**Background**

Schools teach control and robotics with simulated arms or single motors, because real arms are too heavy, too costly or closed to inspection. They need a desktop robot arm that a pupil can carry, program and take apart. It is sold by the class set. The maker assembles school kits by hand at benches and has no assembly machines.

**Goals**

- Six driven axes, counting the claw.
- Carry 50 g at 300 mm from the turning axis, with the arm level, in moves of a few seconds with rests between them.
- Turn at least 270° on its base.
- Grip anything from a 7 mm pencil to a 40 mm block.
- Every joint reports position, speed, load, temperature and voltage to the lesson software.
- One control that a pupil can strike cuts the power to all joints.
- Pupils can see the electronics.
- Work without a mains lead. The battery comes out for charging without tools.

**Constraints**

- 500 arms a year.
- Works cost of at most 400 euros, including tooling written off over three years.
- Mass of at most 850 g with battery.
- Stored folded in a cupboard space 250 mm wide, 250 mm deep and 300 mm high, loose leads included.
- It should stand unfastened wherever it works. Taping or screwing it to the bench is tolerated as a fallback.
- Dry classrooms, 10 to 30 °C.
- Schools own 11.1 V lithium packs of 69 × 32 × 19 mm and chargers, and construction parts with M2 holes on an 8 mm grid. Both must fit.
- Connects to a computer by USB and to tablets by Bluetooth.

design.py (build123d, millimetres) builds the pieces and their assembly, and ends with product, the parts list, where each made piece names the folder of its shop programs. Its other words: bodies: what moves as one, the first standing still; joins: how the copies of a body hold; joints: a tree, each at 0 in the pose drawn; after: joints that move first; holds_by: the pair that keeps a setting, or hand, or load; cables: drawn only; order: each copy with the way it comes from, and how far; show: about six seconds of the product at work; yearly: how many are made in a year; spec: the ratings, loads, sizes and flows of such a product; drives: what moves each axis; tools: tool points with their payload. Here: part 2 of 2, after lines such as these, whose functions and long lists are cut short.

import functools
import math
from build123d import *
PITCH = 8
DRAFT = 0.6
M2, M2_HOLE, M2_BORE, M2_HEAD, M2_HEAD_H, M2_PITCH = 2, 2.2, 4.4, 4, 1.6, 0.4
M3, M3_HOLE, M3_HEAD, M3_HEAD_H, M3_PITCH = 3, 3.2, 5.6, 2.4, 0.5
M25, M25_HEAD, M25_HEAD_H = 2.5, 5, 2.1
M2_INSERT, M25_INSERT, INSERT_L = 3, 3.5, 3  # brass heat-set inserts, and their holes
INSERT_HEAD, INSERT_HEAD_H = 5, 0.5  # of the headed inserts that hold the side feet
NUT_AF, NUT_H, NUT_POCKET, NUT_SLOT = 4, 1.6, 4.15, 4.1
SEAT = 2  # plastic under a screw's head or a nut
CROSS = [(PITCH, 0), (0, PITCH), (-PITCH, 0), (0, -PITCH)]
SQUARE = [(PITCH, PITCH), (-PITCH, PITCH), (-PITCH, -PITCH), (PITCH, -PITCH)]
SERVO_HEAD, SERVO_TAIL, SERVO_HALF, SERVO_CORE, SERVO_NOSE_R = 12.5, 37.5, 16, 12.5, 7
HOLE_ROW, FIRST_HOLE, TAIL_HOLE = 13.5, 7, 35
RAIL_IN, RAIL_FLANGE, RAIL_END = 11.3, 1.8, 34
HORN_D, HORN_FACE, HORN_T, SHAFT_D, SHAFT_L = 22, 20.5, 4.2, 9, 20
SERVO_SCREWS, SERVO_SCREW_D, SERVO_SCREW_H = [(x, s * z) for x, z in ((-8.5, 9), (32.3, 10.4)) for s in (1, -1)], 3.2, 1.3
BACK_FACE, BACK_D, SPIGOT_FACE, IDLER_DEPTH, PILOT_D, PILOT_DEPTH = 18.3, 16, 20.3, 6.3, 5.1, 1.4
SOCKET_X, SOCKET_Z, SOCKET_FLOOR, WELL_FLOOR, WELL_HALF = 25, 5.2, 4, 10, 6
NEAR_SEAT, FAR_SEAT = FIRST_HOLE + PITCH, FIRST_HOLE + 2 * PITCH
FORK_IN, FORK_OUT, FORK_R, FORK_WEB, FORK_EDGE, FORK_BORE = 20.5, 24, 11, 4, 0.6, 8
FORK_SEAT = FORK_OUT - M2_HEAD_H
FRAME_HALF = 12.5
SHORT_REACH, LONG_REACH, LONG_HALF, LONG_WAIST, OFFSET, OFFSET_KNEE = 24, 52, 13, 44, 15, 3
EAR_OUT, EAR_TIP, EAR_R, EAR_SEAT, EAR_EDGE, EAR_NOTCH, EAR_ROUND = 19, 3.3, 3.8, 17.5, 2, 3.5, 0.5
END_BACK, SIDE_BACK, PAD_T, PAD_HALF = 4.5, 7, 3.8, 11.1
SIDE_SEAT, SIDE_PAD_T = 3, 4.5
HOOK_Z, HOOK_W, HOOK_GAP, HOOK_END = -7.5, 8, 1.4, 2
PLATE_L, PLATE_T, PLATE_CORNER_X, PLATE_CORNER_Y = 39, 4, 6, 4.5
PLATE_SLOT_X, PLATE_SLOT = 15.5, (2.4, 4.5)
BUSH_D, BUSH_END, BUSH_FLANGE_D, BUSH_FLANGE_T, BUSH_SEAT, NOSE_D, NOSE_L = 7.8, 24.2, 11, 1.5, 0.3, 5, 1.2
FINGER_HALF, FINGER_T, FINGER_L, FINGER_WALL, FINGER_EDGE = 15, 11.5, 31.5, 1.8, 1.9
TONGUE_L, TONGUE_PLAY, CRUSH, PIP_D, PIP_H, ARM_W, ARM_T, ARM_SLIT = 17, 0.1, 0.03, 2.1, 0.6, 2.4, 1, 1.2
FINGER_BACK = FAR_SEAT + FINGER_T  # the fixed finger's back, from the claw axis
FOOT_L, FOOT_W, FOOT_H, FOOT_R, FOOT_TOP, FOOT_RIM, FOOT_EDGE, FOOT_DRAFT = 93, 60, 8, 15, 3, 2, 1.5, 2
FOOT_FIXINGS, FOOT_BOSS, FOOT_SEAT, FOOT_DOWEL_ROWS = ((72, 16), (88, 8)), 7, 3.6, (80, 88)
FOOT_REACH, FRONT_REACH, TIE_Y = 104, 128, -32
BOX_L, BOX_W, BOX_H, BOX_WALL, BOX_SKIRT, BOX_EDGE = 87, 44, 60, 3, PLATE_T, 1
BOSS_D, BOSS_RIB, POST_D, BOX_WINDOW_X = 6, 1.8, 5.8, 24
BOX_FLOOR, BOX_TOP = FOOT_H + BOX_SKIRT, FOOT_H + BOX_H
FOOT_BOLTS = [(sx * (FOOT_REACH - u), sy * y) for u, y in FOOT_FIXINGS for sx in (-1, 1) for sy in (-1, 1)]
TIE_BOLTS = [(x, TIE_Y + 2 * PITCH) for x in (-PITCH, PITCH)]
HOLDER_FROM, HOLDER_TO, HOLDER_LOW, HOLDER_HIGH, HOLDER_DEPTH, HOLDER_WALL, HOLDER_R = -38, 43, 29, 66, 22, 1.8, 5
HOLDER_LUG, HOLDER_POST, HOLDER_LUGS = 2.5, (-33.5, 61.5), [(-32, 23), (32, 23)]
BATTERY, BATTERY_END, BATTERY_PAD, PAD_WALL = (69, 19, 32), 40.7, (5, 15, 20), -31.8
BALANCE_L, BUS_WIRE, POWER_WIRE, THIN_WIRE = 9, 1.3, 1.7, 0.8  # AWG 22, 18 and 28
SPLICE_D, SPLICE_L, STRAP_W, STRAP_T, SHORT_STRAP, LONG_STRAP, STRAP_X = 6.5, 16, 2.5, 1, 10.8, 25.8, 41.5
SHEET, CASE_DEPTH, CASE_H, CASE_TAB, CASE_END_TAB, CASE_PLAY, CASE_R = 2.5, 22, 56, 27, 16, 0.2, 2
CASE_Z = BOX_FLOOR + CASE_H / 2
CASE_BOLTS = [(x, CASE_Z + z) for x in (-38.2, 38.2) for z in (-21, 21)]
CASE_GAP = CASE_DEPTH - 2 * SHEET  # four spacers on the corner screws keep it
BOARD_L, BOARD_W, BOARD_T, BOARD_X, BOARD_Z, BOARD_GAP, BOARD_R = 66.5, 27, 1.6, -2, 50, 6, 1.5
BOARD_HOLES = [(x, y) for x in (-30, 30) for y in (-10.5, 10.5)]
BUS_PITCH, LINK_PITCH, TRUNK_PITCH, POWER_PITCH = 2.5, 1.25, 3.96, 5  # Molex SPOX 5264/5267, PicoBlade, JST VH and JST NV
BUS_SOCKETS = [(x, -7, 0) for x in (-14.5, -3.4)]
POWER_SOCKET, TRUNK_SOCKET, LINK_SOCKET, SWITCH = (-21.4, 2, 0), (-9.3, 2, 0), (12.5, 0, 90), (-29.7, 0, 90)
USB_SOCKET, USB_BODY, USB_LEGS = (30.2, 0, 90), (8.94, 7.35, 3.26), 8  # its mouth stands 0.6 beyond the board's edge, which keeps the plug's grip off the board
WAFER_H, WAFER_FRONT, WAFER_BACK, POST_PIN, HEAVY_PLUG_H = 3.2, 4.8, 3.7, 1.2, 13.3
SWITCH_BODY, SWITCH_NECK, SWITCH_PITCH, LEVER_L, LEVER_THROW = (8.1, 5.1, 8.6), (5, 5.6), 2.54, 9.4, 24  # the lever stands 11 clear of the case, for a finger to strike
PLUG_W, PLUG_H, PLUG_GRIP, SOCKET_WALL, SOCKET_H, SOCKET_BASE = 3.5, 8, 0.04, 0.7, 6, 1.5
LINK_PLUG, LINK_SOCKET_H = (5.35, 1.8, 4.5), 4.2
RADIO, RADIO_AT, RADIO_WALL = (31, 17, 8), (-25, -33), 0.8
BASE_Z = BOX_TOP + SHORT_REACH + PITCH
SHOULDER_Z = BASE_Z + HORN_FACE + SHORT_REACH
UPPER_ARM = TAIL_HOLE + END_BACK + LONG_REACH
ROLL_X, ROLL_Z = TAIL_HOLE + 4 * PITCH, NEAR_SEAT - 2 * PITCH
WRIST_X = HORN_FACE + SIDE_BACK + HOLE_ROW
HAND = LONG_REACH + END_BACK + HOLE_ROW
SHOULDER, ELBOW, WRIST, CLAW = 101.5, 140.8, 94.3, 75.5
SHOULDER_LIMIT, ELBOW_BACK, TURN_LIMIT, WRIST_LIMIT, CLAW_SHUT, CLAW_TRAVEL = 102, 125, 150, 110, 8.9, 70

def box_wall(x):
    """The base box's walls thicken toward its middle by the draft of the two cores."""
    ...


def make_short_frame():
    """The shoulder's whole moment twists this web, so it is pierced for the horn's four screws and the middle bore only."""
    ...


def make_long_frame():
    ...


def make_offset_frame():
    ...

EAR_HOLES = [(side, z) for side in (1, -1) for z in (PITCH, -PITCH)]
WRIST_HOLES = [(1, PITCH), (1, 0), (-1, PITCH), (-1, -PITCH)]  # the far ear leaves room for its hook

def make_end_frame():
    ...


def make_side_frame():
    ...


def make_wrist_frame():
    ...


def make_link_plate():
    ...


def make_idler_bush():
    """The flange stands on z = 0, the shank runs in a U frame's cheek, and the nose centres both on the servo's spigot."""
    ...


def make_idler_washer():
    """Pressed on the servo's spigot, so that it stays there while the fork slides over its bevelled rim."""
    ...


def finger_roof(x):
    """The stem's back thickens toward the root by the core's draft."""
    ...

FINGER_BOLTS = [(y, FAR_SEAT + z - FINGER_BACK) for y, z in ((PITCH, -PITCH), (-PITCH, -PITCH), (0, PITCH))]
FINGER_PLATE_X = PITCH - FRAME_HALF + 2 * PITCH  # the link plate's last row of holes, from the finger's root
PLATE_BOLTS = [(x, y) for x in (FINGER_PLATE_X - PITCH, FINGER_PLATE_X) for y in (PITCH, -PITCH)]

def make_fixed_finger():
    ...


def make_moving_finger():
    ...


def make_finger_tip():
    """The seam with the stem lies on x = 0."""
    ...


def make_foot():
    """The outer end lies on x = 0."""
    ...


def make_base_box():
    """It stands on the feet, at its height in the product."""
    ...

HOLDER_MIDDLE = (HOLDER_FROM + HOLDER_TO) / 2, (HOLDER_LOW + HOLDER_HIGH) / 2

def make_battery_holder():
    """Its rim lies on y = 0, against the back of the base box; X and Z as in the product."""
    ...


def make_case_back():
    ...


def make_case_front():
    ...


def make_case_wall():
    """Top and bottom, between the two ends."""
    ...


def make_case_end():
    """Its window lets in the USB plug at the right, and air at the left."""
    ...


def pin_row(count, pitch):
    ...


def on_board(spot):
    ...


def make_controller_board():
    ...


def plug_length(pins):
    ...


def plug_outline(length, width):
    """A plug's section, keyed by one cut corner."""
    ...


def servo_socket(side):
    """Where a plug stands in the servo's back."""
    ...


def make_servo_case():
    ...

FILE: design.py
def make_servo_output():
    face = Plane.XZ.offset(HORN_FACE)
    with BuildPart() as output:
        with BuildSketch(face):
            Circle(HORN_D / 2)
        extrude(amount=-HORN_T)
        chamfer(output.edges().group_by(Axis.Y)[0], 0.4)
        with BuildSketch(face):
            Circle(SHAFT_D / 2)
        extrude(amount=SERVO_HALF - HORN_FACE - SHAFT_L)
        with Locations(face):
            with Locations(*CROSS):
                Hole(M2 / 2, HORN_T)
            Hole(3.5, 2.5)
        with BuildSketch(face.offset(-2.5)):  # the horn's own centre screw
            Circle(M3_HEAD / 2)
        extrude(amount=2.2, taper=10)
        with BuildSketch(face):  # index notch: in the middle of the servo's 300 degrees it points at the case's nose
            with Locations((-HORN_D / 2, 0)):
                RegularPolygon(0.5, 4)
        extrude(amount=-HORN_T, mode=Mode.SUBTRACT)
    return output.part


def make_servo_screw():
    """The bright head of a case screw."""
    with BuildPart() as head:
        Cylinder(SERVO_SCREW_D / 2, SERVO_SCREW_H, align=(Align.CENTER, Align.CENTER, Align.MIN))
        fillet(head.edges().group_by(Axis.Z)[-1], 0.6)
        with BuildSketch(Plane.XY.offset(SERVO_SCREW_H)):
            Rectangle(1.7, 0.4)
            Rectangle(0.4, 1.7)
        extrude(amount=-0.7, mode=Mode.SUBTRACT)
    return head.part


def make_screw(length, d=M2, head=M2_HEAD, high=M2_HEAD_H):
    """ISO 7045 pan head with a cross recess."""
    with BuildPart() as screw:
        with BuildSketch(Plane.XZ):
            Polygon((0, -length), (0.38 * d, -length), (d / 2, 0.12 * d - length), (d / 2, 0), (head / 2, 0), (head / 2, 0.45 * high), (0.44 * head, 0.78 * high), (0.3 * head, high), (0, high), align=None)
        revolve(axis=Axis.Z)
        with BuildSketch(Plane.XY.offset(high)):
            Rectangle(head / 2, d / 4)
            Rectangle(d / 4, head / 2)
        extrude(amount=-high / 2, mode=Mode.SUBTRACT)
    return screw.part


def make_nut():
    """ISO 4032."""
    with BuildPart() as nut:
        with BuildSketch():
            RegularPolygon(NUT_AF / 2, 6, major_radius=False)
            Circle(M2 / 2, mode=Mode.SUBTRACT)
        extrude(amount=NUT_H)
    return nut.part


def make_insert(d=M2, outside=M2_INSERT):
    with BuildPart() as insert:
        with BuildSketch():
            Circle(outside / 2)
            Circle(d / 2, mode=Mode.SUBTRACT)
        extrude(amount=-INSERT_L)
    return insert.part


def make_headed_insert():
    """Its head bridges a foot's counterbore, so the screw clamps the foot to the brass and cannot draw the insert out."""
    with BuildPart() as insert:
        for d, length in ((INSERT_HEAD, INSERT_HEAD_H), (M2_INSERT, INSERT_HEAD_H + INSERT_L)):
            Cylinder(d / 2, length, align=(Align.CENTER, Align.CENTER, Align.MAX))
        Hole(M2 / 2)
    return insert.part


def make_spacer(length, d=4, bore=M2_HOLE):
    with BuildPart() as spacer:
        with BuildSketch():
            Circle(d / 2)
            Circle(bore / 2, mode=Mode.SUBTRACT)
        extrude(amount=length)
    return spacer.part


def make_plug(length, width=PLUG_W, high=PLUG_H):
    with BuildPart() as plug:
        extrude(plug_outline(length + PLUG_GRIP, width + PLUG_GRIP), high)
        chamfer(plug.edges().group_by(Axis.Z)[0], 0.3)
    return plug.part


def make_socket(pins, pitch, length, width, high, pin):
    with BuildPart() as socket:
        Box(length + 2 * SOCKET_WALL, width + 2 * SOCKET_WALL, high, align=(Align.CENTER, Align.CENTER, Align.MIN))
        extrude(Pos(0, 0, SOCKET_BASE) * plug_outline(length, width), high, mode=Mode.SUBTRACT)
        with BuildSketch():
            with Locations(*pin_row(pins, pitch)):
                Circle(pin / 2)
        extrude(amount=-3)
    return socket.part


def make_heavy_socket(pins, pitch):
    """JST VH or NV: posts on a wafer, with a wall that keys and locks the plug."""
    with BuildPart() as socket:
        with Locations((0, WAFER_BACK, 0)):
            Box(pins * pitch, WAFER_FRONT + WAFER_BACK, WAFER_H, align=(Align.CENTER, Align.MAX, Align.MIN))
            Box((pins - 0.5) * pitch, 1.2, 9.4, align=(Align.CENTER, Align.MAX, Align.MIN))
        with BuildSketch(Plane.XY.offset(-3)):
            with Locations(*pin_row(pins, pitch)):
                Circle(POST_PIN / 2)
        extrude(amount=13.9)
    return socket.part


def make_heavy_plug(pins, pitch):
    with BuildPart() as plug:
        with Locations((0, WAFER_BACK - 1.3, 0)):
            Box(pins * pitch, 6.8, HEAVY_PLUG_H, align=(Align.CENTER, Align.MAX, Align.MIN))
        chamfer(plug.edges().group_by(Axis.Z)[0], 0.3)
        with BuildSketch(Plane.YZ):  # latch
            Polygon((2, 7), (3.9, 7), (3.9, 4), (4.9, 4), (4.9, HEAVY_PLUG_H), (3.9, HEAVY_PLUG_H), (3.9, 8.5), (2, 8.5), align=None)
        extrude(amount=2, both=True)
        with BuildSketch():
            with Locations(*pin_row(pins, pitch)):
                Circle((POST_PIN - PLUG_GRIP) / 2)
        extrude(amount=9, mode=Mode.SUBTRACT)
    return plug.part


def make_usb_socket():
    """USB-C, with its mouth toward -Y and its shell on two legs."""
    width, deep, high = USB_BODY
    with BuildPart() as socket:
        Box(width, deep, high, align=(Align.CENTER, Align.CENTER, Align.MIN))
        with BuildSketch(Plane.XZ.offset(deep / 2)):  # the mouth, round its tongue
            with Locations((0, high / 2)):
                RectangleRounded(width - 0.6, high - 0.6, 1)
                Rectangle(6.7, 0.7, mode=Mode.SUBTRACT)
        extrude(amount=-6, mode=Mode.SUBTRACT)
        with BuildSketch():
            with Locations(*pin_row(2, USB_LEGS)):
                Circle(0.4)
        extrude(amount=-3)
    return socket.part


LEVER_PIVOT = SWITCH_BODY[2] + SWITCH_NECK[1] - 1


def make_stop_switch():
    """Sub-miniature toggle switch, upright on the board."""
    with BuildPart() as switch:
        Box(*SWITCH_BODY, align=(Align.CENTER, Align.CENTER, Align.MIN))
        with Locations((0, 0, SWITCH_BODY[2])):
            Cylinder(SWITCH_NECK[0] / 2 - 0.1, SWITCH_NECK[1], align=(Align.CENTER, Align.CENTER, Align.MIN))
        with Locations((0, 0, LEVER_PIVOT + 1)):
            Hole(1.85, 3)
        with BuildSketch():
            with Locations(*pin_row(3, SWITCH_PITCH)):
                Circle(0.4)
        extrude(amount=-3)
    return switch.part


def make_stop_lever():
    with BuildPart() as lever:
        Sphere(1.8)
        Cone(1, 1.3, LEVER_L + 1, align=(Align.CENTER, Align.CENTER, Align.MIN))
        fillet(lever.edges().group_by(Axis.Z)[-1], 1)
    return lever.part


def make_bus_splice():
    """Three crimped joints of the harness in one glue-lined shrink sleeve."""
    with BuildPart() as sleeve:
        Cylinder(SPLICE_D / 2, SPLICE_L, rotation=(0, 90, 0))
        fillet(sleeve.edges().filter_by(GeomType.CIRCLE), 0.5)
    return sleeve.part


def make_cable_tie(span):
    """Drawn tight round a splice, which lies along X on z = 0, and round the bar of that span under it."""
    with BuildPart() as tie:
        with BuildSketch(Plane.YZ) as loop:
            slope = 2 * math.degrees(math.atan(SPLICE_D / span))
            touch = Vector(0, SPLICE_D / 2) + Vector(0, SPLICE_D / 2).rotate(Axis.Z, -slope)
            with BuildLine():
                Polyline((-touch.X, touch.Y), (-span / 2, 0), (-span / 2, -PLATE_T), (span / 2, -PLATE_T), (span / 2, 0), touch)
                ThreePointArc(touch, (0, SPLICE_D), (-touch.X, touch.Y))
            room = make_face()
            offset(amount=STRAP_T)
            add(room, mode=Mode.SUBTRACT)
        extrude(amount=STRAP_W / 2, both=True)
        with Locations((0, 0, SPLICE_D + STRAP_T / 2)):  # ratchet head
            Box(4.4, 4.4, 3, align=(Align.CENTER, Align.CENTER, Align.MIN))
    return tie.part


def make_battery():
    with BuildPart() as battery:
        Box(*BATTERY)
        fillet(battery.edges().filter_by(Axis.X), 3.5)
    return battery.part


def make_battery_pad():
    """Squeezed by over a quarter at the holder's closed end, it presses the pack against the catch."""
    with BuildPart() as pad:
        Box(*BATTERY_PAD, align=(Align.MIN, Align.CENTER, Align.CENTER))
    return pad.part


def make_balance_plug():
    with BuildPart() as plug:
        Box(BALANCE_L, 5.5, 12.5)
        with Locations((0, -3, 0)):
            with GridLocations(4, 0, 2, 1):
                Box(0.8, 1, 11)
        with Locations(*[(BALANCE_L / 2, 0, z) for z, _ in pin_row(4, BUS_PITCH)]):
            Box(4, 1.2, 1.2, mode=Mode.SUBTRACT)
    return plug.part


def make_radio_shell():
    with BuildPart() as shell:
        Box(*RADIO, align=(Align.CENTER, Align.CENTER, Align.MIN))
        fillet(shell.edges().filter_by(Axis.Z), 2)
        fillet(shell.edges().group_by(Axis.Z)[-1], 0.8)
        with Locations((0, 0, RADIO[2] / 2)):
            Box(RADIO[0] - 3, RADIO[1] - 3, RADIO[2] - 2 * RADIO_WALL, mode=Mode.SUBTRACT)
            with Locations((RADIO[0] / 2, 0, 0.5)):
                Box(6, LINK_PLUG[0], LINK_PLUG[1], mode=Mode.SUBTRACT)
    return shell.part


def make_radio_board():
    with BuildPart() as board:
        Box(RADIO[0] - 3, RADIO[1] - 3, 2, align=(Align.CENTER, Align.CENTER, Align.MIN))
    return board.part


def make_radio_header():
    with BuildPart() as header:
        Box(4, LINK_PLUG[0] + 2, 3.4, align=(Align.MAX, Align.CENTER, Align.MIN))
        with Locations((0, 0, 1.7)):
            Box(5, *LINK_PLUG[:2], mode=Mode.SUBTRACT)
    return header.part


def make_radio_can():
    with BuildPart() as can:
        Box(15, 12, 2.4, align=(Align.CENTER, Align.CENTER, Align.MIN))
        chamfer(can.edges().group_by(Axis.Z)[-1], 0.3)
    return can.part


# ================================================================ where everything lies
def pitched(angle):
    """Turns +X toward +Z, about an axis across the arm."""
    return Rot(0, -angle, 0)


def seat(frame, origin, out, along=(1, 0, 0)):
    """A place in that frame whose +Z points out of a face."""
    return frame * Plane(origin, along, out).location


def way(frame, direction=(0, 0, 1)):
    return [round(v, 4) for v in (frame * Pos(direction)).position - frame.position]


def spot(frame, point=(0, 0, 0)):
    return [round(v, 3) for v in (frame * Pos(point)).position]


WORLD, FLIP = Location(), Rot(180, 0, 0)
X, Y, Z = Vector(1, 0, 0), Vector(0, 1, 0), Vector(0, 0, 1)
base_fork = Pos(OFFSET, 0, BOX_TOP + SHORT_REACH) * pitched(-90) * FLIP
base_servo = Pos(0, 0, BASE_Z) * Rot(-90, 0, 0)
yoke = Pos(0, 0, SHOULDER_Z) * pitched(-90)
shoulder_servo = Pos(0, 0, SHOULDER_Z) * pitched(90 - SHOULDER)
upper_fork = shoulder_servo * Pos(UPPER_ARM, 0, 0) * pitched(180)
elbow_servo = shoulder_servo * Pos(UPPER_ARM, 0, 0) * pitched(ELBOW)
roll_servo = seat(elbow_servo, (ROLL_X, 0, ROLL_Z), Y, -Z)
wrist_servo = elbow_servo * Pos(ROLL_X + WRIST_X, 0, ROLL_Z) * pitched(-90)
hand_fork = wrist_servo * pitched(90 + WRIST)
claw_axis = hand_fork * Pos(HAND, 0, -FAR_SEAT)
claw_servo = claw_axis * pitched(90)
claw_fork = claw_axis * pitched(-CLAW)
# A horn goes on so that its notch points at the servo's nose near the middle of the joint's travel, which keeps the potentiometer on its track
shoulder_horn, elbow_horn, claw_horn = [fork * pitched(180) for fork in (yoke, upper_fork, claw_fork)]  # notch toward the web
wrist_horn = hand_fork * pitched(-90)  # notch across the cheek
fixed_finger = claw_axis * Pos(HOLE_ROW + END_BACK, 0, FINGER_BACK)
moving_finger = seat(claw_fork, (SHORT_REACH, 0, OFFSET + FRAME_HALF), X, Z)
tie_plate = Pos(0, TIE_Y, FOOT_H) * Rot(0, 0, -90)
case_back = seat(WORLD, (0, -BOX_W / 2, CASE_Z), -Y)
board = seat(WORLD, (BOARD_X, -BOX_W / 2 - SHEET - BOARD_GAP, BOARD_Z), -Y)
lever = board * on_board(SWITCH) * Pos(0, 0, LEVER_PIVOT) * Rot(0, -LEVER_THROW / 2, 0)  # struck down, it is off
base_splice = Pos(-BOX_WINDOW_X, 0, BOX_FLOOR + box_wall(BOX_WINDOW_X)) * Rot(0, -DRAFT, 0)
upper_splice = seat(shoulder_servo, (UPPER_ARM - STRAP_X, FORK_OUT, 0), Y)
fore_splice = seat(elbow_servo, (TAIL_HOLE + 2 * PITCH - PLATE_SLOT_X + PLATE_SLOT[0] / 2 + SHORT_STRAP / 2 - 0.1, FORK_IN + PLATE_T, 0), Y, -Z)
radio = Pos(*RADIO_AT, BOX_TOP)
battery = Pos(BATTERY_END - BATTERY[0] / 2, (BOX_W + BATTERY[1]) / 2, (HOLDER_LOW + HOLDER_HIGH) / 2)
balance_plug = Pos(58, 34, 56) * pitched(20)  # it hangs free on the battery's lead, and counts as part of the base


def beside(servo, centre, side):
    """A saddle frame's place on one side of a servo."""
    return servo * Pos(centre, 0, side * HOLE_ROW) * pitched(90 * side)


# ================================================================ assembly, step by step
places, bodies, joins = {}, {}, []


def copy(piece, body, place):
    places.setdefault(piece, []).append(place)
    name = f"{piece}-{len(places[piece])}"
    bodies.setdefault(body, []).append(name)
    return name


def put(piece, body, spots, source=None, travel=20):
    """One step: copies that come in from one side, along their own +Z if no other way is given."""
    spots = spots if isinstance(spots, list) else [spots]
    return {"put": [copy(piece, body, p) for p in spots], "from": source or way(spots[0]), "travel": travel}


def group(name, steps, source, travel=60):
    return [{"group": name, "steps": steps}, {"put": ["@" + name], "from": source, "travel": travel}]


def screws(length, body, spots):
    return put(f"Screw M2x{length}", body, spots, travel=length + 6)


def nuts(body, spots, source=None, travel=4):
    return put("Nut M2", body, spots, source, travel)


def inserts(spots, size="M2"):
    step = put(f"Insert {size}", "base", spots, travel=6)
    joins.extend([name, "Base box-1", "press"] for name in step["put"])  # pressed in hot
    return step


def splice(body, place, on, tie="Cable tie"):
    steps = [put("Bus splice", body, place * Pos(0, 0, SPLICE_D / 2)), {"put": [copy(tie, body, place)], "in_place": "tied"}]
    steps[0]["from"], steps[0]["travel"] = way(place, -X if body == "base" else Z), 30
    joins.extend([steps[1]["put"][0], name, "tie"] for name in (steps[0]["put"][0], on))
    return steps


def servo(place, body, horn_place, horn_body):
    heads = [copy("Servo screw", body, seat(place, (x, SERVO_SCREW_H - SERVO_HALF, z), -Y)) for x, z in SERVO_SCREWS]
    return {"put": [copy("Servo case", body, place), copy("Servo output", horn_body, horn_place), *heads]}


def plugs(body, place, sides=(1, -1)):
    step = put("Bus plug", body, [place * servo_socket(s) for s in sides], travel=12)
    joins.extend([name, f"Servo case-{len(places['Servo case'])}", "press"] for name in step["put"])  # a friction ramp holds each plug, which pulls out by hand
    return step


def flange_nuts(body, saddle, holes=EAR_HOLES):
    return nuts(body, [seat(saddle, (0, s * (SERVO_HALF - RAIL_FLANGE), z), -s * Y) for s, z in holes], way(saddle, X), 8)


def pad_nuts(body, saddle, floor, holes):
    return nuts(body, [seat(saddle, (floor, y, z), -X, Z) for y, z in holes])


def ear_screws(body, saddle, holes=EAR_HOLES):
    return [screws(6, body, [seat(saddle, (0, s * EAR_SEAT, z), s * Y) for s, z in holes if s == side]) for side in (1, -1)]


def side_frames(body, place, holes):
    """Two side frames on a servo, their dowel seats toward its nose, with nuts behind the given holes (along the servo's axis, toward its tail)."""
    steps = []
    for side in (1, -1):
        saddle = beside(place, NEAR_SEAT, side) * (WORLD if side > 0 else FLIP)
        frame = [put("Side frame", body, saddle), pad_nuts(body, saddle, SIDE_BACK - SIDE_SEAT, [(side * y, -x) for y, x in holes])]
        steps += [flange_nuts(body, saddle), *group(f"side frame {len(places['Side frame'])}", frame, way(saddle, X), 20), *ear_screws(body, saddle)]
    return steps


def long_link(body, saddle, fork):
    """An end frame and a long frame, web to web."""
    return [put("End frame", body, saddle), pad_nuts(body, saddle, END_BACK - SEAT, SQUARE), put("Long frame", body, fork, way(saddle, X)),
            screws(6, body, [seat(fork, (LONG_REACH - SEAT, y, z), -X, Z) for y, z in SQUARE])]


def washer(body, place):
    step = put("Idler washer", body, seat(place, (0, BACK_FACE, 0), Y), travel=6)
    joins.append([step["put"][0], f"Servo case-{len(places['Servo case'])}", "press"])
    return step


def hinge(fork, fork_body, servo_body):
    """The bush goes in first and centres the fork on the servo; then the near cheek is screwed to the horn."""
    return [put("Idler bush", servo_body, seat(fork, (0, BUSH_END, 0), Y), travel=8), put("Screw M3x10", servo_body, seat(fork, (0, BUSH_END + BUSH_SEAT, 0), Y), travel=14),
            screws(6, fork_body, [seat(fork, (x, -FORK_SEAT, z), -Y) for x, z in CROSS])]


def finger_tip(body, finger, stem):
    step = put("Finger tip", body, finger * Pos(FINGER_L, 0, 0), way(finger, X), TONGUE_L + 4)
    joins.append([step["put"][0], stem, "snap"])
    return step


def base_steps():
    under = lambda x, y, z: Pos(x, y, z) * FLIP
    toe, fixings = [(x, PITCH * 11 - FRONT_REACH) for x in (PITCH, -PITCH)], [*HOLDER_LUGS, HOLDER_POST]
    steps = [put("Base box", "base", WORLD), inserts([under(x, y, FOOT_H) for x, y in FOOT_BOLTS], "M2 headed"), inserts([under(x, y, FOOT_H + SEAT) for x, y in TIE_BOLTS]),
             inserts([seat(WORLD, (x, BOX_W / 2, z), Y) for x, z in fixings]), inserts([board * Pos(x, y) for x, y in BOARD_HOLES]),
             inserts([case_back * Pos(x, z - CASE_Z) for x, z in CASE_BOLTS], "M2.5"),
             put("Offset frame", "base", base_fork, [0, 0, 1]), nuts("base", [Pos(x, y, BOX_TOP + SEAT) for x, y in SQUARE]),
             put("Screw M2x8", "base", [under(x, y, BOX_TOP - box_wall(abs(x) - M2_HEAD / 2)) for x, y in SQUARE], travel=BOX_TOP), *splice("base", base_splice, "Base box-1"),
             put("Link plate", "base", tie_plate, [0, 0, -1]), screws(6, "base", [under(x, y, FOOT_H) for x, y in TIE_BOLTS]),
             put("Foot", "base", [Pos(-FOOT_REACH, 0, 0), Pos(FOOT_REACH, 0, 0) * Rot(0, 0, 180), Pos(0, -FRONT_REACH, 0) * Rot(0, 0, 90)], [0, 0, -1]),
             screws(8, "base", [under(x, y, FOOT_SEAT) for x, y in FOOT_BOLTS]),
             nuts("base", [under(x, y, FOOT_SEAT) * Rot(0, 0, 90) for x, y in toe], travel=8), screws(8, "base", [Pos(x, y, FOOT_H + SEAT) for x, y in toe])]
    drive = [servo(base_servo, "base", base_servo, "yoke"), *side_frames("base", base_servo, [(PITCH, PITCH), (PITCH, -PITCH)]), plugs("base", base_servo, (-1,))]
    steps += group("base drive", drive, [0, 0, 1])
    steps += [screws(8, "base", [seat(base_fork, (0, s * FORK_SEAT, z), s * Y) for z in (PITCH, -PITCH)]) for s in (1, -1)]
    pad = Pos(PAD_WALL, BOX_W / 2 + HOLDER_DEPTH, HOLDER_MIDDLE[1] - 3) * Rot(0, 0, -DRAFT) * Pos(0, BATTERY[1] / 2 - HOLDER_DEPTH, 0)
    holder = [put("Battery holder", "base", Pos(0, BOX_W / 2, 0)), put("Battery pad", "base", pad, [0, -1, 0], 30)]
    joins.extend([["Battery pad-1", "Battery holder-1", "glue"], ["Battery-1", "Battery holder-1", "snap"]])  # the pad by its own adhesive
    steps += [*group("holder", holder, [0, 1, 0], 30), screws(6, "base", [seat(WORLD, (x, BOX_W / 2 + HOLDER_LUG, z), Y) for x, z in fixings])]
    sockets = [put("Bus socket", "base", [board * on_board(p) for p in BUS_SOCKETS]), put("Battery socket", "base", board * on_board(POWER_SOCKET)),
               put("Trunk socket", "base", board * on_board(TRUNK_SOCKET)), put("Radio socket", "base", board * on_board(LINK_SOCKET)), put("USB socket", "base", board * on_board(USB_SOCKET)), put("Stop switch", "base", board * on_board(SWITCH))]
    joins.extend([name, "Controller board-1", "solder"] for step in sockets for name in step["put"])
    sockets[-1]["put"].append(copy("Stop lever", "lever", lever))
    front = [0, -1, 0]
    middle = -BOX_W / 2 - CASE_DEPTH / 2
    tray = [put("Case back", "base", case_back), put("Case wall", "base", [Pos(0, middle, z) for z in (BOX_FLOOR, BOX_TOP - SHEET)], front),
            put("Case end", "base", seat(WORLD, (-BOX_L / 2, middle, CASE_Z), X, Z), [-1, 0, 0]), put("Case end", "base", seat(WORLD, (BOX_L / 2 - SHEET, middle, CASE_Z), X, Z), [1, 0, 0]),
            put("Case spacer", "base", [case_back * Pos(x, z - CASE_Z, SHEET) for x, z in CASE_BOLTS], travel=25)]
    joins.extend([name, "Case back-1", "glue"] for step in tray[1:] for name in step["put"])  # solvent cement
    steps += [*group("case tray", tray, front, 30), *group("controller", [put("Controller board", "base", board), *sockets], front, 30),
              screws(6, "base", [board * Pos(x, y, BOARD_T) for x, y in BOARD_HOLES]), put("Case front", "base", case_back * Pos(0, 0, CASE_DEPTH - SHEET)),
              put("Screw M2.5x25", "base", [case_back * Pos(x, z - CASE_Z, CASE_DEPTH) for x, z in CASE_BOLTS], travel=30)]
    inside = [("Radio board", (0, 0, RADIO_WALL)), ("Radio can", (1.5, 0, RADIO_WALL + 2)), ("Radio header", (RADIO[0] / 2 - 1.5, 0, RADIO_WALL + 2))]
    steps.append({"put": [copy("Radio shell", "base", radio), *[copy(piece, "base", radio * Pos(p)) for piece, p in inside]], "from": [0, 0, 1], "travel": 8})
    joins.append(["Radio shell-1", "Case wall-2", "glue"])  # double-sided tape
    steps += [put("Battery", "base", battery, [1, 0, 0], 80), put("Balance plug", "base", balance_plug, [1, 0, 0])]
    for name, at, high in (("Trunk", TRUNK_SOCKET, WAFER_H), ("Battery", POWER_SOCKET, WAFER_H), ("Radio", LINK_SOCKET, SOCKET_BASE)):
        steps.append(put(f"{name} plug", "base", board * on_board(at) * Pos(0, 0, high)))
        joins.append([f"{name} plug-1", f"{name} socket-1", "press"])  # held by contact springs and a ramp or latch
    return steps


def upper_arm_steps():
    body, saddle = "upper arm", shoulder_servo * Pos(TAIL_HOLE, 0, 0) * FLIP
    link = [servo(shoulder_servo, body, shoulder_horn, "yoke"), flange_nuts(body, saddle), *group("upper link", long_link(body, saddle, upper_fork), way(saddle, X), 20),
            *ear_screws(body, saddle), washer(body, shoulder_servo), plugs(body, shoulder_servo, (1,))]
    return [put("Short frame", "yoke", yoke, [0, 0, 1]), screws(6, "yoke", [seat(yoke, (SHORT_REACH - SEAT, y, z), -X, Z) for y, z in CROSS]),
            *group(body, link, [0, 0, 1]), *hinge(yoke, "yoke", body)]


def forearm_steps():
    body, saddle = "forearm", elbow_servo * Pos(TAIL_HOLE, 0, 0)
    link = [servo(elbow_servo, body, elbow_horn, "upper arm"), flange_nuts(body, saddle), put("End frame", body, saddle, way(saddle, X)), washer(body, elbow_servo), plugs(body, elbow_servo, (-1,))]
    drive = [servo(roll_servo, body, roll_servo, "wrist"), *side_frames(body, roll_servo, [(0, -PITCH), (PITCH, -PITCH)]), plugs(body, roll_servo)]
    link += group("roll drive", drive, way(elbow_servo, X), 20)
    for s in (1, -1):
        link += [put("Plate spacer", body, [seat(saddle, (0, s * EAR_SEAT, z), s * Y) for z in (PITCH, -PITCH)]),
                 put("Link plate", body, seat(saddle, (2 * PITCH, s * FORK_IN, 0), s * Y)),
                 screws(10, body, [seat(saddle, (0, s * (FORK_IN + SEAT), z), s * Y) for z in (PITCH, -PITCH)]),
                 screws(8, body, [seat(elbow_servo, (x, s * (FORK_IN + SEAT), -PITCH), s * Y) for x in (ROLL_X, ROLL_X - PITCH)])]
    return [*group(body, link, way(upper_fork, -X)), *hinge(upper_fork, "upper arm", body),
            *splice("upper arm", upper_splice, "Long frame-1", "Long cable tie"), *splice(body, fore_splice, "Link plate-2")]


def wrist_steps():
    body, saddle = "wrist", beside(wrist_servo, NEAR_SEAT, -1)
    steps = [put("Wrist frame", body, saddle, way(elbow_servo, X)), screws(6, body, [seat(saddle, (SIDE_BACK - SEAT, y, z - NEAR_SEAT), -X, Z) for y, z in CROSS])]
    drive = [servo(wrist_servo, body, wrist_horn, "hand"), flange_nuts(body, saddle, WRIST_HOLES), washer(body, wrist_servo), plugs(body, wrist_servo)]
    return [*steps, *group("wrist drive", drive, way(elbow_servo, X), 30), *ear_screws(body, saddle, WRIST_HOLES)]


def hand_steps():
    body, near, far = "hand", beside(claw_servo, FAR_SEAT, 1), beside(claw_servo, FAR_SEAT, -1) * FLIP
    jaw = [put("Fixed finger", body, fixed_finger), nuts(body, [seat(fixed_finger, (SEAT, y, z), X, Y) for y, z in FINGER_BOLTS], travel=FINGER_L),
           put("End frame", body, far, way(far, -X)), screws(6, body, [seat(fixed_finger, (-SEAT, y, z), -X, Z) for y, z in FINGER_BOLTS]), finger_tip(body, fixed_finger, "Fixed finger-1")]
    link = [servo(claw_servo, body, claw_horn, "claw"), flange_nuts(body, near), flange_nuts(body, far), washer(body, claw_servo), plugs(body, claw_servo, (1,)),
            *group("hand link", long_link(body, near, hand_fork), way(near, X), 20), *ear_screws(body, near), *group("fixed jaw", jaw, way(far, X), 20), *ear_screws(body, far)]
    return [*group(body, link, way(hand_fork, X)), *hinge(hand_fork, body, "wrist")]


def claw_steps():
    body, across = "claw", (PITCH, -PITCH)
    plate = moving_finger * Pos(FINGER_PLATE_X - 2 * PITCH, 0, 0)
    inside = [nuts(body, [seat(moving_finger, (x, y, -roof), -Z) for x, y in pair], way(moving_finger, out), FINGER_L)
              for pair, roof, out in ((PLATE_BOLTS[:2], finger_roof(-PITCH), -X), (PLATE_BOLTS[2:], finger_roof(PITCH), X))]
    jaw = [put("Moving finger", body, moving_finger), *inside, put("Link plate", body, plate), screws(6, body, [moving_finger * Pos(x, y, SEAT) for x, y in PLATE_BOLTS]),
           put("Offset frame", body, claw_fork, way(moving_finger, -X)), nuts(body, [seat(claw_fork, (SHORT_REACH - SEAT, y, OFFSET), -X, Z) for y in across]),
           screws(6, body, [plate * Pos(-PITCH, y, SEAT) for y in across]), finger_tip(body, moving_finger, "Moving finger-1")]
    return [*group(body, jaw, way(claw_fork, X)), *hinge(claw_fork, body, "hand")]


order = base_steps() + upper_arm_steps() + forearm_steps() + wrist_steps() + hand_steps() + claw_steps()


# ================================================================ leads
def lead(d, finishes, *stations):
    """Wires side by side. A station: body, frame, point, heading, the way across the wires, and their pitch there."""
    return [{"d": d, "finish": finish, "through": [[body, spot(frame, Vector(point) + Vector(across).normalized() * pitch * k), way(frame, Vector(heading).normalized())]
                                                   for body, frame, point, heading, across, pitch in stations]} for (k, _), finish in zip(pin_row(len(finishes), 1), finishes)]


def bus(*stations, d=BUS_WIRE):
    """Ground, 11.1 V and data; the wires lie close together where no pitch is given."""
    return lead(d, [BLACK] * 3, *[(*s, d + 0.2)[:6] for s in stations])


def leaves(body, place, side):
    """Every plug takes its wires in the same order, pin 1 first."""
    return body, place, (SOCKET_X, SOCKET_FLOOR + PLUG_H, side * SOCKET_Z), Y, Z, BUS_PITCH


def enters(body, place, side):
    return body, place, (SOCKET_X, SOCKET_FLOOR + PLUG_H, side * SOCKET_Z), -Y, Z, BUS_PITCH


def sleeve(body, place, end, heading, row=0, across=Y):
    """At one end of a splice, whose leads lie in rows, all with their ground wire on the same side."""
    return body, place, (end * SPLICE_L / 2, 0, SPLICE_D / 2 + row), heading * X, across


def hooked(x, outward):
    """Under the wrist frame's hook and up behind it."""
    flat, bend = SERVO_HALF + BUS_WIRE / 2, 3.2 * BUS_WIRE
    stations = [((flat, EAR_TIP - 1), -Z), ((flat, -HOOK_END), -Z), ((flat + bend, -HOOK_END - bend), Y), ((FORK_OUT + 1, -HOOK_END - bend), Y)]
    return [(*ON_WRIST, (x, y, z - HOLE_ROW), outward * heading, -X, BUS_WIRE) for (y, z), heading in stations[::outward]]

def loose(point, heading, across=Z, pitch=BUS_WIRE + 0.2):
    return "base", WORLD, point, heading, across, pitch


BLACK, RED, PLUG_TOP, PAIR, ROW = "black rubber", "red plastic", (0, 0, WAFER_H + HEAVY_PLUG_H), POWER_WIRE + 0.3, 1
ON_UPPER_ARM, ON_FOREARM, ON_WRIST = ("upper arm", shoulder_servo), ("forearm", elbow_servo), ("wrist", wrist_servo)
# Rail 11.1 V, 10 A: LiPo battery (1000 mAh, 15 A protection), AWG 18 pair, 10 A plug of its own kind (pin 1 red, pin 2 black), 10 A fuse in a holder, MOSFET.
# The toggle switch works the MOSFET's gate: it is the stop, and cuts all six drives; the arm then sinks.
# Each servo holds its own driver and potentiometer, and has no brake. Above 11.1 V the controller limits it to the torque it has at 11.1 V: 1.4 A at stall, 8.4 A for all six.
# An AWG 18 trunk (ground, 11.1 V, data) runs from the board's 10 A trunk socket through three splices. No 3 A servo plug feeds more than two servos, 2.8 A:
# base splice > base turn; upper arm splice > shoulder; forearm splice > forearm roll > elbow, and > wrist pitch > claw.
# The board's two spare bus sockets, for sensors, lie behind a 1.1 A resettable fuse. The balance plug is for the charger.
# Rail 3.3 V, 0.15 A: regulator on the board, from the switched rail; it feeds the processor, the bus buffer and the radio (four-wire lead).
# Each joint has a free loop, longer than the way round its links at the end of its range; ties and the wrist frame's hook take the pull.
# Duty: reaching out, shoulder and elbow work above their continuous torque, at up to 60 % of stall. The arm picks and places in
# moves of seconds and waits folded or upright; a servo that is kept out until it reaches 70 C lets go, so the controller folds the arm before that.
cables = [
    *bus(("base", board * on_board(TRUNK_SOCKET), PLUG_TOP, Z, X, TRUNK_PITCH), loose((-13, -56, 44), (-0.4, 0, -1), (1, 0, -0.4), 2.6), loose((-30, -53, 35), (-1, 0.15, -0.15), -Z, PAIR),
         loose((-52, -32, 32), Y, (-0.4, 0, -0.9), PAIR), loose((-49, -5, 24), (0.7, 0.6, -0.4), (-0.7, 0.4, -0.6), 2.6), sleeve("base", base_splice, -1, 1), d=POWER_WIRE),
    *bus(sleeve("base", base_splice, 1, 1, ROW), loose((8, -2, 34), (1, 0, 1), Y), loose((BOX_WINDOW_X, -2.5, BOX_TOP - 3), Z, Y), enters("base", base_servo, -1)),
    *bus(sleeve("base", base_splice, 1, 1, -ROW), loose((14, 3.5, 27), (1, 0, 0.8), (-0.3, 0.9, 0.35), PAIR), loose((BOX_WINDOW_X, 3, BOX_TOP - 4), Z, -X, PAIR - 0.1), loose((26, 15, 76), (0.3, 1, 0), (-1, 0.3, 0), PAIR),
         loose((32, 62, 60), (0, 1, -0.3), -X, PAIR), loose((28, 96, 74), Z, -X, PAIR), loose((18, 64, 118), (-0.1, -1, 0.7), (-0.7, 0.45, 0.55), PAIR),
         (*ON_UPPER_ARM, (27, 38, 0), (0.6, -1, 0), Z, PAIR), sleeve("upper arm", upper_splice, -1, 1, ROW, -Y), d=POWER_WIRE),
    *bus(sleeve("upper arm", upper_splice, -1, -1, -ROW, -Y), enters(*ON_UPPER_ARM, 1)),
    *bus(sleeve("upper arm", upper_splice, 1, 1, 0, -Y), (*ON_UPPER_ARM, (86, 40, 0), (1, 0.5, 0.5), (0, -0.7, 0.7), PAIR), (*ON_FOREARM, (32, 48, -20), (1, -0.4, -0.2), (0.1, -0.3, 0.9), PAIR + 0.3),
         sleeve("forearm", fore_splice, 1, -1, 1.5 * ROW, Y), d=POWER_WIRE),
    *bus(sleeve("forearm", fore_splice, 1, 1, -1.5 * ROW), (*ON_FOREARM, (41, 17, -25), (0, -1, -0.3), (-0.3, -0.3, 1), 2.6), enters("forearm", roll_servo, 1)),
    *bus(leaves("forearm", roll_servo, -1), (*ON_FOREARM, (34, -1, -26), (-0.7, 0.7, 0), (0.7, 0.7, 0)), (*ON_FOREARM, (27, 18.2, -15), Z, X), enters(*ON_FOREARM, -1)),
    *bus(sleeve("forearm", fore_splice, 1, 1), (*ON_FOREARM, (27, 37, -32), (-0.3, 0.1, -1), -X), (*ON_FOREARM, (48, 37, -45), X, -Z), (*ON_FOREARM, (76, 40, -33), (0.6, 0.5, 0.6), (0.7, 0, -0.7)), (*ON_WRIST, (16, 46, -21), -X, Y),
         *hooked(9.5, -1), (*ON_WRIST, (15.5, 18.5, -4), (1, 0, 0.5), (-0.5, 0, 1), BUS_WIRE), enters(*ON_WRIST, -1)),
    *bus(leaves(*ON_WRIST, 1), (*ON_WRIST, (19, 17.5, 4.5), (-1, 0, -0.3), (-0.3, 0, 1)), (*ON_WRIST, (13.5, 17, 0), (-1, 0, -1.4), (-1.4, 0, 1)), *hooked(5.5, 1),
         (*ON_WRIST, (-12, 70, -33), (-1, 0.4, -0.1), (-0.4, -1, 0)), ("hand", hand_fork, (58, 54, 16), (0.5, -1, -0.5), (-1, -0.3, -0.4)), enters("hand", claw_servo, 1)),
    *lead(POWER_WIRE, [BLACK, RED], ("base", battery, (BATTERY[0] / 2, -3, -5), X, Z, PAIR), loose((53, 17, 36), -Y, Z, PAIR), loose((40, -10, 26), -X, Z, PAIR), loose((-44, -12, 22), (-1, -0.1, 0), Z, PAIR),
          loose((-73, -34, 24), (-0.2, -1, 0), Z, 3), loose((-58, -67, 24), (1, -0.4, 0.1), Z, 7), loose((-28, -64, 41), (0.4, 0.4, 0.8), (-1, 0, 0.6), 4), ("base", board * on_board(POWER_SOCKET), PLUG_TOP, -Z, -X, POWER_PITCH)),
    *lead(THIN_WIRE + 0.4, [BLACK, RED, RED, RED], ("base", battery, (BATTERY[0] / 2, 2, 4), X, Z, 1.6), ("base", balance_plug, (-BALANCE_L / 2, 0, 0), X, Z, BUS_PITCH)),
    *lead(THIN_WIRE, [BLACK] * 4, ("base", radio, (RADIO[0] / 2, 0, RADIO[2] / 2 + 0.5), X, Y, LINK_PITCH), loose((7, -42, 73), (1, -0.9, -0.2), (1, 1, 0), THIN_WIRE), loose((27, -59, 57), (0.3, -0.3, -1), (1, 1, 0), THIN_WIRE),
          loose((17, -57, 48), (-1, 0.6, 0.1), -Z, THIN_WIRE), ("base", board * on_board(LINK_SOCKET), (0, 0, SOCKET_BASE + LINK_PLUG[2]), -Z, -X, LINK_PITCH)),
]


def at(piece, shape):
    return [place * shape for place in places[piece]]


if __name__ == "__main__":
    assembly = Compound(children=[
        *at("Base box", make_base_box()),  # Base box
        *at("Foot", make_foot()),  # Foot
        *at("Battery holder", make_battery_holder()),  # Battery holder
        *at("Offset frame", make_offset_frame()),  # Offset frame
        *at("Short frame", make_short_frame()),  # Short frame
        *at("Long frame", make_long_frame()),  # Long frame
        *at("End frame", make_end_frame()),  # End frame
        *at("Side frame", make_side_frame()),  # Side frame
        *at("Wrist frame", make_wrist_frame()),  # Wrist frame
        *at("Link plate", make_link_plate()),  # Link plate
        *at("Fixed finger", make_fixed_finger()),  # Fixed finger
        *at("Moving finger", make_moving_finger()),  # Moving finger
        *at("Finger tip", make_finger_tip()),  # Finger tip
        *at("Idler bush", make_idler_bush()),  # Idler bush
        *at("Idler washer", make_idler_washer()),  # Idler washer
        *at("Case back", make_case_back()),  # Case back
        *at("Case front", make_case_front()),  # Case front
        *at("Case wall", make_case_wall()),  # Case wall
        *at("Case end", make_case_end()),  # Case end
        *at("Controller board", make_controller_board()),  # Controller board
        *at("Servo case", make_servo_case()),  # Servo case
        *at("Servo output", make_servo_output()),  # Servo output
        *at("Servo screw", make_servo_screw()),  # Servo screw
        *at("Battery", make_battery()),  # Battery
        *at("Battery pad", make_battery_pad()),  # Battery pad
        *at("Balance plug", make_balance_plug()),  # Balance plug
        *at("Radio shell", make_radio_shell()),  # Radio shell
        *at("Radio board", make_radio_board()),  # Radio board
        *at("Radio can", make_radio_can()),  # Radio can
        *at("Radio header", make_radio_header()),  # Radio header
        *at("Stop switch", make_stop_switch()),  # Stop switch
        *at("Stop lever", make_stop_lever()),  # Stop lever
        *at("Bus socket", make_socket(3, BUS_PITCH, plug_length(3), PLUG_W, SOCKET_H, 0.7)),  # Bus socket
        *at("Battery socket", make_heavy_socket(2, POWER_PITCH)),  # Battery socket
        *at("Trunk socket", make_heavy_socket(3, TRUNK_PITCH)),  # Trunk socket
        *at("Radio socket", make_socket(4, LINK_PITCH, *LINK_PLUG[:2], LINK_SOCKET_H, 0.35)),  # Radio socket
        *at("USB socket", make_usb_socket()),  # USB socket
        *at("Bus plug", make_plug(plug_length(3))),  # Bus plug
        *at("Battery plug", make_heavy_plug(2, POWER_PITCH)),  # Battery plug
        *at("Trunk plug", make_heavy_plug(3, TRUNK_PITCH)),  # Trunk plug
        *at("Radio plug", make_plug(*LINK_PLUG)),  # Radio plug
        *at("Bus splice", make_bus_splice()),  # Bus splice
        *at("Cable tie", make_cable_tie(SHORT_STRAP)),  # Cable tie
        *at("Long cable tie", make_cable_tie(LONG_STRAP)),  # Long cable tie
        *at("Case spacer", make_spacer(CASE_GAP, M25_HEAD, 3)),  # Case spacer
        *at("Plate spacer", make_spacer(FORK_IN - EAR_SEAT)),  # Plate spacer
        *at("Screw M2x6", make_screw(6)),  # Screw M2x6
        *at("Screw M2x8", make_screw(8)),  # Screw M2x8
        *at("Screw M2x10", make_screw(10)),  # Screw M2x10
        *at("Screw M2.5x25", make_screw(25, M25, M25_HEAD, M25_HEAD_H)),  # Screw M2.5x25
        *at("Screw M3x10", make_screw(10, M3, M3_HEAD, M3_HEAD_H)),  # Screw M3x10
        *at("Nut M2", make_nut()),  # Nut M2
        *at("Insert M2", make_insert()),  # Insert M2
        *at("Insert M2 headed", make_headed_insert()),  # Insert M2 headed
        *at("Insert M2.5", make_insert(M25, M25_INSERT)),  # Insert M2.5
    ])

GREY, SERVO = "#c6cbcf plastic", "AX-12A smart bus servo 12 V, 1.5 N m stall, 254:1 gearbox"
RADIO_UNIT, PACK = "Bluetooth serial module 3.3 V in its shell", "LiPo battery 11.1 V 1000 mAh 69 x 32 x 19 with 15 A protection board, its thermistor, and balance plug"
TOGGLE = "sub-miniature toggle switch SPDT 3 A 28 V, upright on the board, lever 9.4"
RATED, STALL, SPEED = 0.27, 1.38, 327  # on the battery's 11.1 V; the servo gives 1.5 N m and 354 degrees a second at 12 V
SHELLS = ["Base box", "Foot", "Battery holder", "Wrist frame", "Fixed finger", "Moving finger", "Finger tip"]
FRAMES = ["Offset frame", "Short frame", "Long frame", "End frame", "Side frame", "Link plate"]  # they carry the arm's weight for hours, and must not sag or creep
JOINTS = [  # name, on, moves, the servo's place, range from the pose at rest; the limits are stored in the servos
    ("base turn", "base", "yoke", base_servo, [-TURN_LIMIT, TURN_LIMIT]),
    ("shoulder", "yoke", "upper arm", shoulder_servo, [SHOULDER - SHOULDER_LIMIT, SHOULDER + SHOULDER_LIMIT]),
    ("elbow", "upper arm", "forearm", elbow_servo, [-ELBOW - ELBOW_BACK, 0]),
    ("forearm roll", "forearm", "wrist", roll_servo, [-TURN_LIMIT, TURN_LIMIT]),
    ("wrist pitch", "wrist", "hand", wrist_servo, [-WRIST - WRIST_LIMIT, WRIST_LIMIT - WRIST]),
    ("claw", "hand", "claw", claw_servo, [CLAW_SHUT - CLAW_TRAVEL, CLAW_SHUT]),
]
UPRIGHT = {"elbow": -ELBOW, "wrist pitch": -WRIST, "shoulder": SHOULDER}  # the arm unfolds before a joint has all of its range


def made(name, material, finish):
    return {"folder": name.lower().replace(" ", "_"), "material": material, "finish": finish}


def bought(name, finish, grams, material="PA6", **more):
    return {"bought": name, "finish": finish, "material": material, "grams": grams, **more}


def tapped(d, pitch, start, end):
    return {"male": False, "d": d, "pitch": pitch, "from": start, "to": end}


product = {
    "name": "OpenBotv v1 six-servo desktop robot arm",
    "yearly": 500,
    "pieces": {
        **{name: made(name, "ABS", GREY) for name in SHELLS},
        **{name: made(name, "PA6-GF30", GREY) for name in FRAMES},
        **{name: made(name, "acetal (POM)", GREY) for name in ("Idler bush", "Idler washer")},
        **{name: made(name, "acrylic", "clear") for name in ("Case back", "Case front", "Case wall", "Case end")},
        "Controller board": made("Controller board", "FR4", "#1d3f73 plastic"),
        # the servo's threads are steel nuts set into its horn and its back
        "Servo case": bought(SERVO, "#1c1c20 plastic", 50, threads=[tapped(M3, M3_PITCH, [0, SPIGOT_FACE - PILOT_DEPTH, 0], [0, SPIGOT_FACE - IDLER_DEPTH, 0])]),
        "Servo output": bought(SERVO, "#1c1c20 plastic", 4.6, threads=[tapped(M2, M2_PITCH, [x, -HORN_FACE, z], [x, HORN_T - HORN_FACE, z]) for x, z in CROSS]),
        "Servo screw": bought(SERVO, "nickel", 0.05, "cold-heading steel C10C"),
        "Battery": bought(PACK, "dark grey plastic", 82, "PVC"),
        "Battery pad": bought("self-adhesive soft foam pad 20 x 15 x 5", "black rubber", 0.2, "foam"),
        "Balance plug": bought(PACK, "white plastic", 1),
        "Radio shell": bought(RADIO_UNIT, "clear", 2, "PC"),
        "Radio board": bought(RADIO_UNIT, "#3f7d45 plastic", 1.5, "FR4"),
        "Radio can": bought(RADIO_UNIT, "nickel", 0.7, "nickel silver"),
        "Radio header": bought(RADIO_UNIT, "#efeadc plastic", 0.1),
        "Stop switch": bought(TOGGLE, "nickel", 1.8, "stainless steel 304"),
        "Stop lever": bought(TOGGLE, "nickel", 0.4, "brass C360"),
        "Bus socket": bought("Molex SPOX 5267-03A socket 3 A", "#efeadc plastic", 0.3),
        "Battery socket": bought("JST NV B02P-NV socket 10 A", "#efeadc plastic", 0.7),
        "Trunk socket": bought("JST VH B3P-VH socket 10 A", "#efeadc plastic", 0.9),
        "Radio socket": bought("Molex PicoBlade 53047-0410 socket", "#efeadc plastic", 0.1),
        "USB socket": bought("USB-C socket, its shell on legs through the board", "nickel", 0.7, "stainless steel 304"),
        "Bus plug": bought("Molex SPOX 5264-03 plug 3 A, crimped on its lead", "#efeadc plastic", 0.4),
        "Battery plug": bought("JST NV NVR-02 plug 10 A, crimped on its lead", "#efeadc plastic", 0.9),
        "Trunk plug": bought("JST VH VHR-3N plug 10 A, crimped on its lead", "#efeadc plastic", 1.2),
        "Radio plug": bought("Molex PicoBlade 51021-0400 plug, crimped on its lead", "#efeadc plastic", 0.1),
        "Bus splice": bought("three crimp splices 15 A in a glue-lined shrink sleeve", "black rubber", 1, "PVC"),
        "Cable tie": bought("nylon cable tie 2.5 x 60", "white plastic", 0.15),
        "Long cable tie": bought("nylon cable tie 2.5 x 100", "white plastic", 0.25),
        "Case spacer": bought("acrylic tube spacer 3 x 5 x 17", "clear", 0.25, "acrylic"),
        "Plate spacer": bought("nylon spacer 2.2 x 4 x 3", "white plastic", 0.03),
        # the screws of horns and idlers are ordered with a nylon locking patch
        **{name: {"bought": "ISO7045 " + name.split()[1], "finish": "nickel"} for name in places if name.startswith("Screw")},
        "Nut M2": {"bought": "ISO4032 M2", "finish": "nickel"},
        **{f"Insert {size}": {"bought": f"INSERT {size}x{INSERT_L}", "finish": "brass"} for size in ("M2", "M2.5")},
        "Insert M2 headed": bought("knurled brass heat-set insert M2x3 with a head 5 x 0.5", "brass", 0.17, "brass C360", threads=[tapped(M2, M2_PITCH, [0, 0, 0], [0, 0, -INSERT_HEAD_H - INSERT_L])]),
    },
    "bodies": bodies,
    "joins": joins,
    "joints": [{"name": name, "type": "hinge", "on": on, "moves": moves, "at": spot(place), "axis": way(place, -Y), "range": span,
                "after": {other: angle for other, angle in UPRIGHT.items() if other != name}} for name, on, moves, place, span in JOINTS]
    + [{"name": "stop switch", "type": "hinge", "on": "base", "moves": "lever", "at": spot(lever), "axis": way(lever, Y), "range": [0, LEVER_THROW], "holds_by": ["Stop switch-1", "Stop lever-1"]}],
    "drives": [{"joint": joint[0], "by": [f"Servo case-{k}", f"Servo output-{k}"], "rated": RATED, "peak": STALL, "speed": SPEED, "brake": False} for k, joint in enumerate(JOINTS, 1)],
    # On its feet alone it works to the front and the sides, out to 280 from its axis. For its full reach, and for any work over the back,
    # where it has no foot, the user tapes the feet to the bench or screws them down through their holes.
    "tools": [{"on": "Finger tip-1", "at": spot(fixed_finger, (FINGER_L + 12, 0, -14)), "payload_kg": 0.05}],
    "cables": cables,
    "order": order,
    "show": [
        {"move": {"stop switch": LEVER_THROW}, "seconds": 0.2},
        {"move": {"shoulder": 75, "elbow": -70, "wrist pitch": -30, "claw": -50}, "seconds": 1},
        {"move": {"base turn": 80, "shoulder": 130, "elbow": -65, "wrist pitch": -35}, "seconds": 1.3},
        {"move": {"claw": 0}, "seconds": 0.5},
        {"move": {"base turn": 0, "shoulder": 95, "elbow": -100, "forearm roll": 90}, "seconds": 1.3},
        {"move": {"shoulder": 135, "elbow": -65, "forearm roll": 0}, "seconds": 0.9},
        {"move": {"claw": -50}, "seconds": 0.4},
        {"move": {"shoulder": 0, "elbow": 0, "wrist pitch": 0, "claw": 0}, "seconds": 1.2},
        {"move": {"stop switch": 0}, "seconds": 0.2},
    ],
    "spec": {"grams": 760, "volts": 11.1, "loads": [{"joint": name, "newton_metres": STALL} for name, *_ in JOINTS]},
}
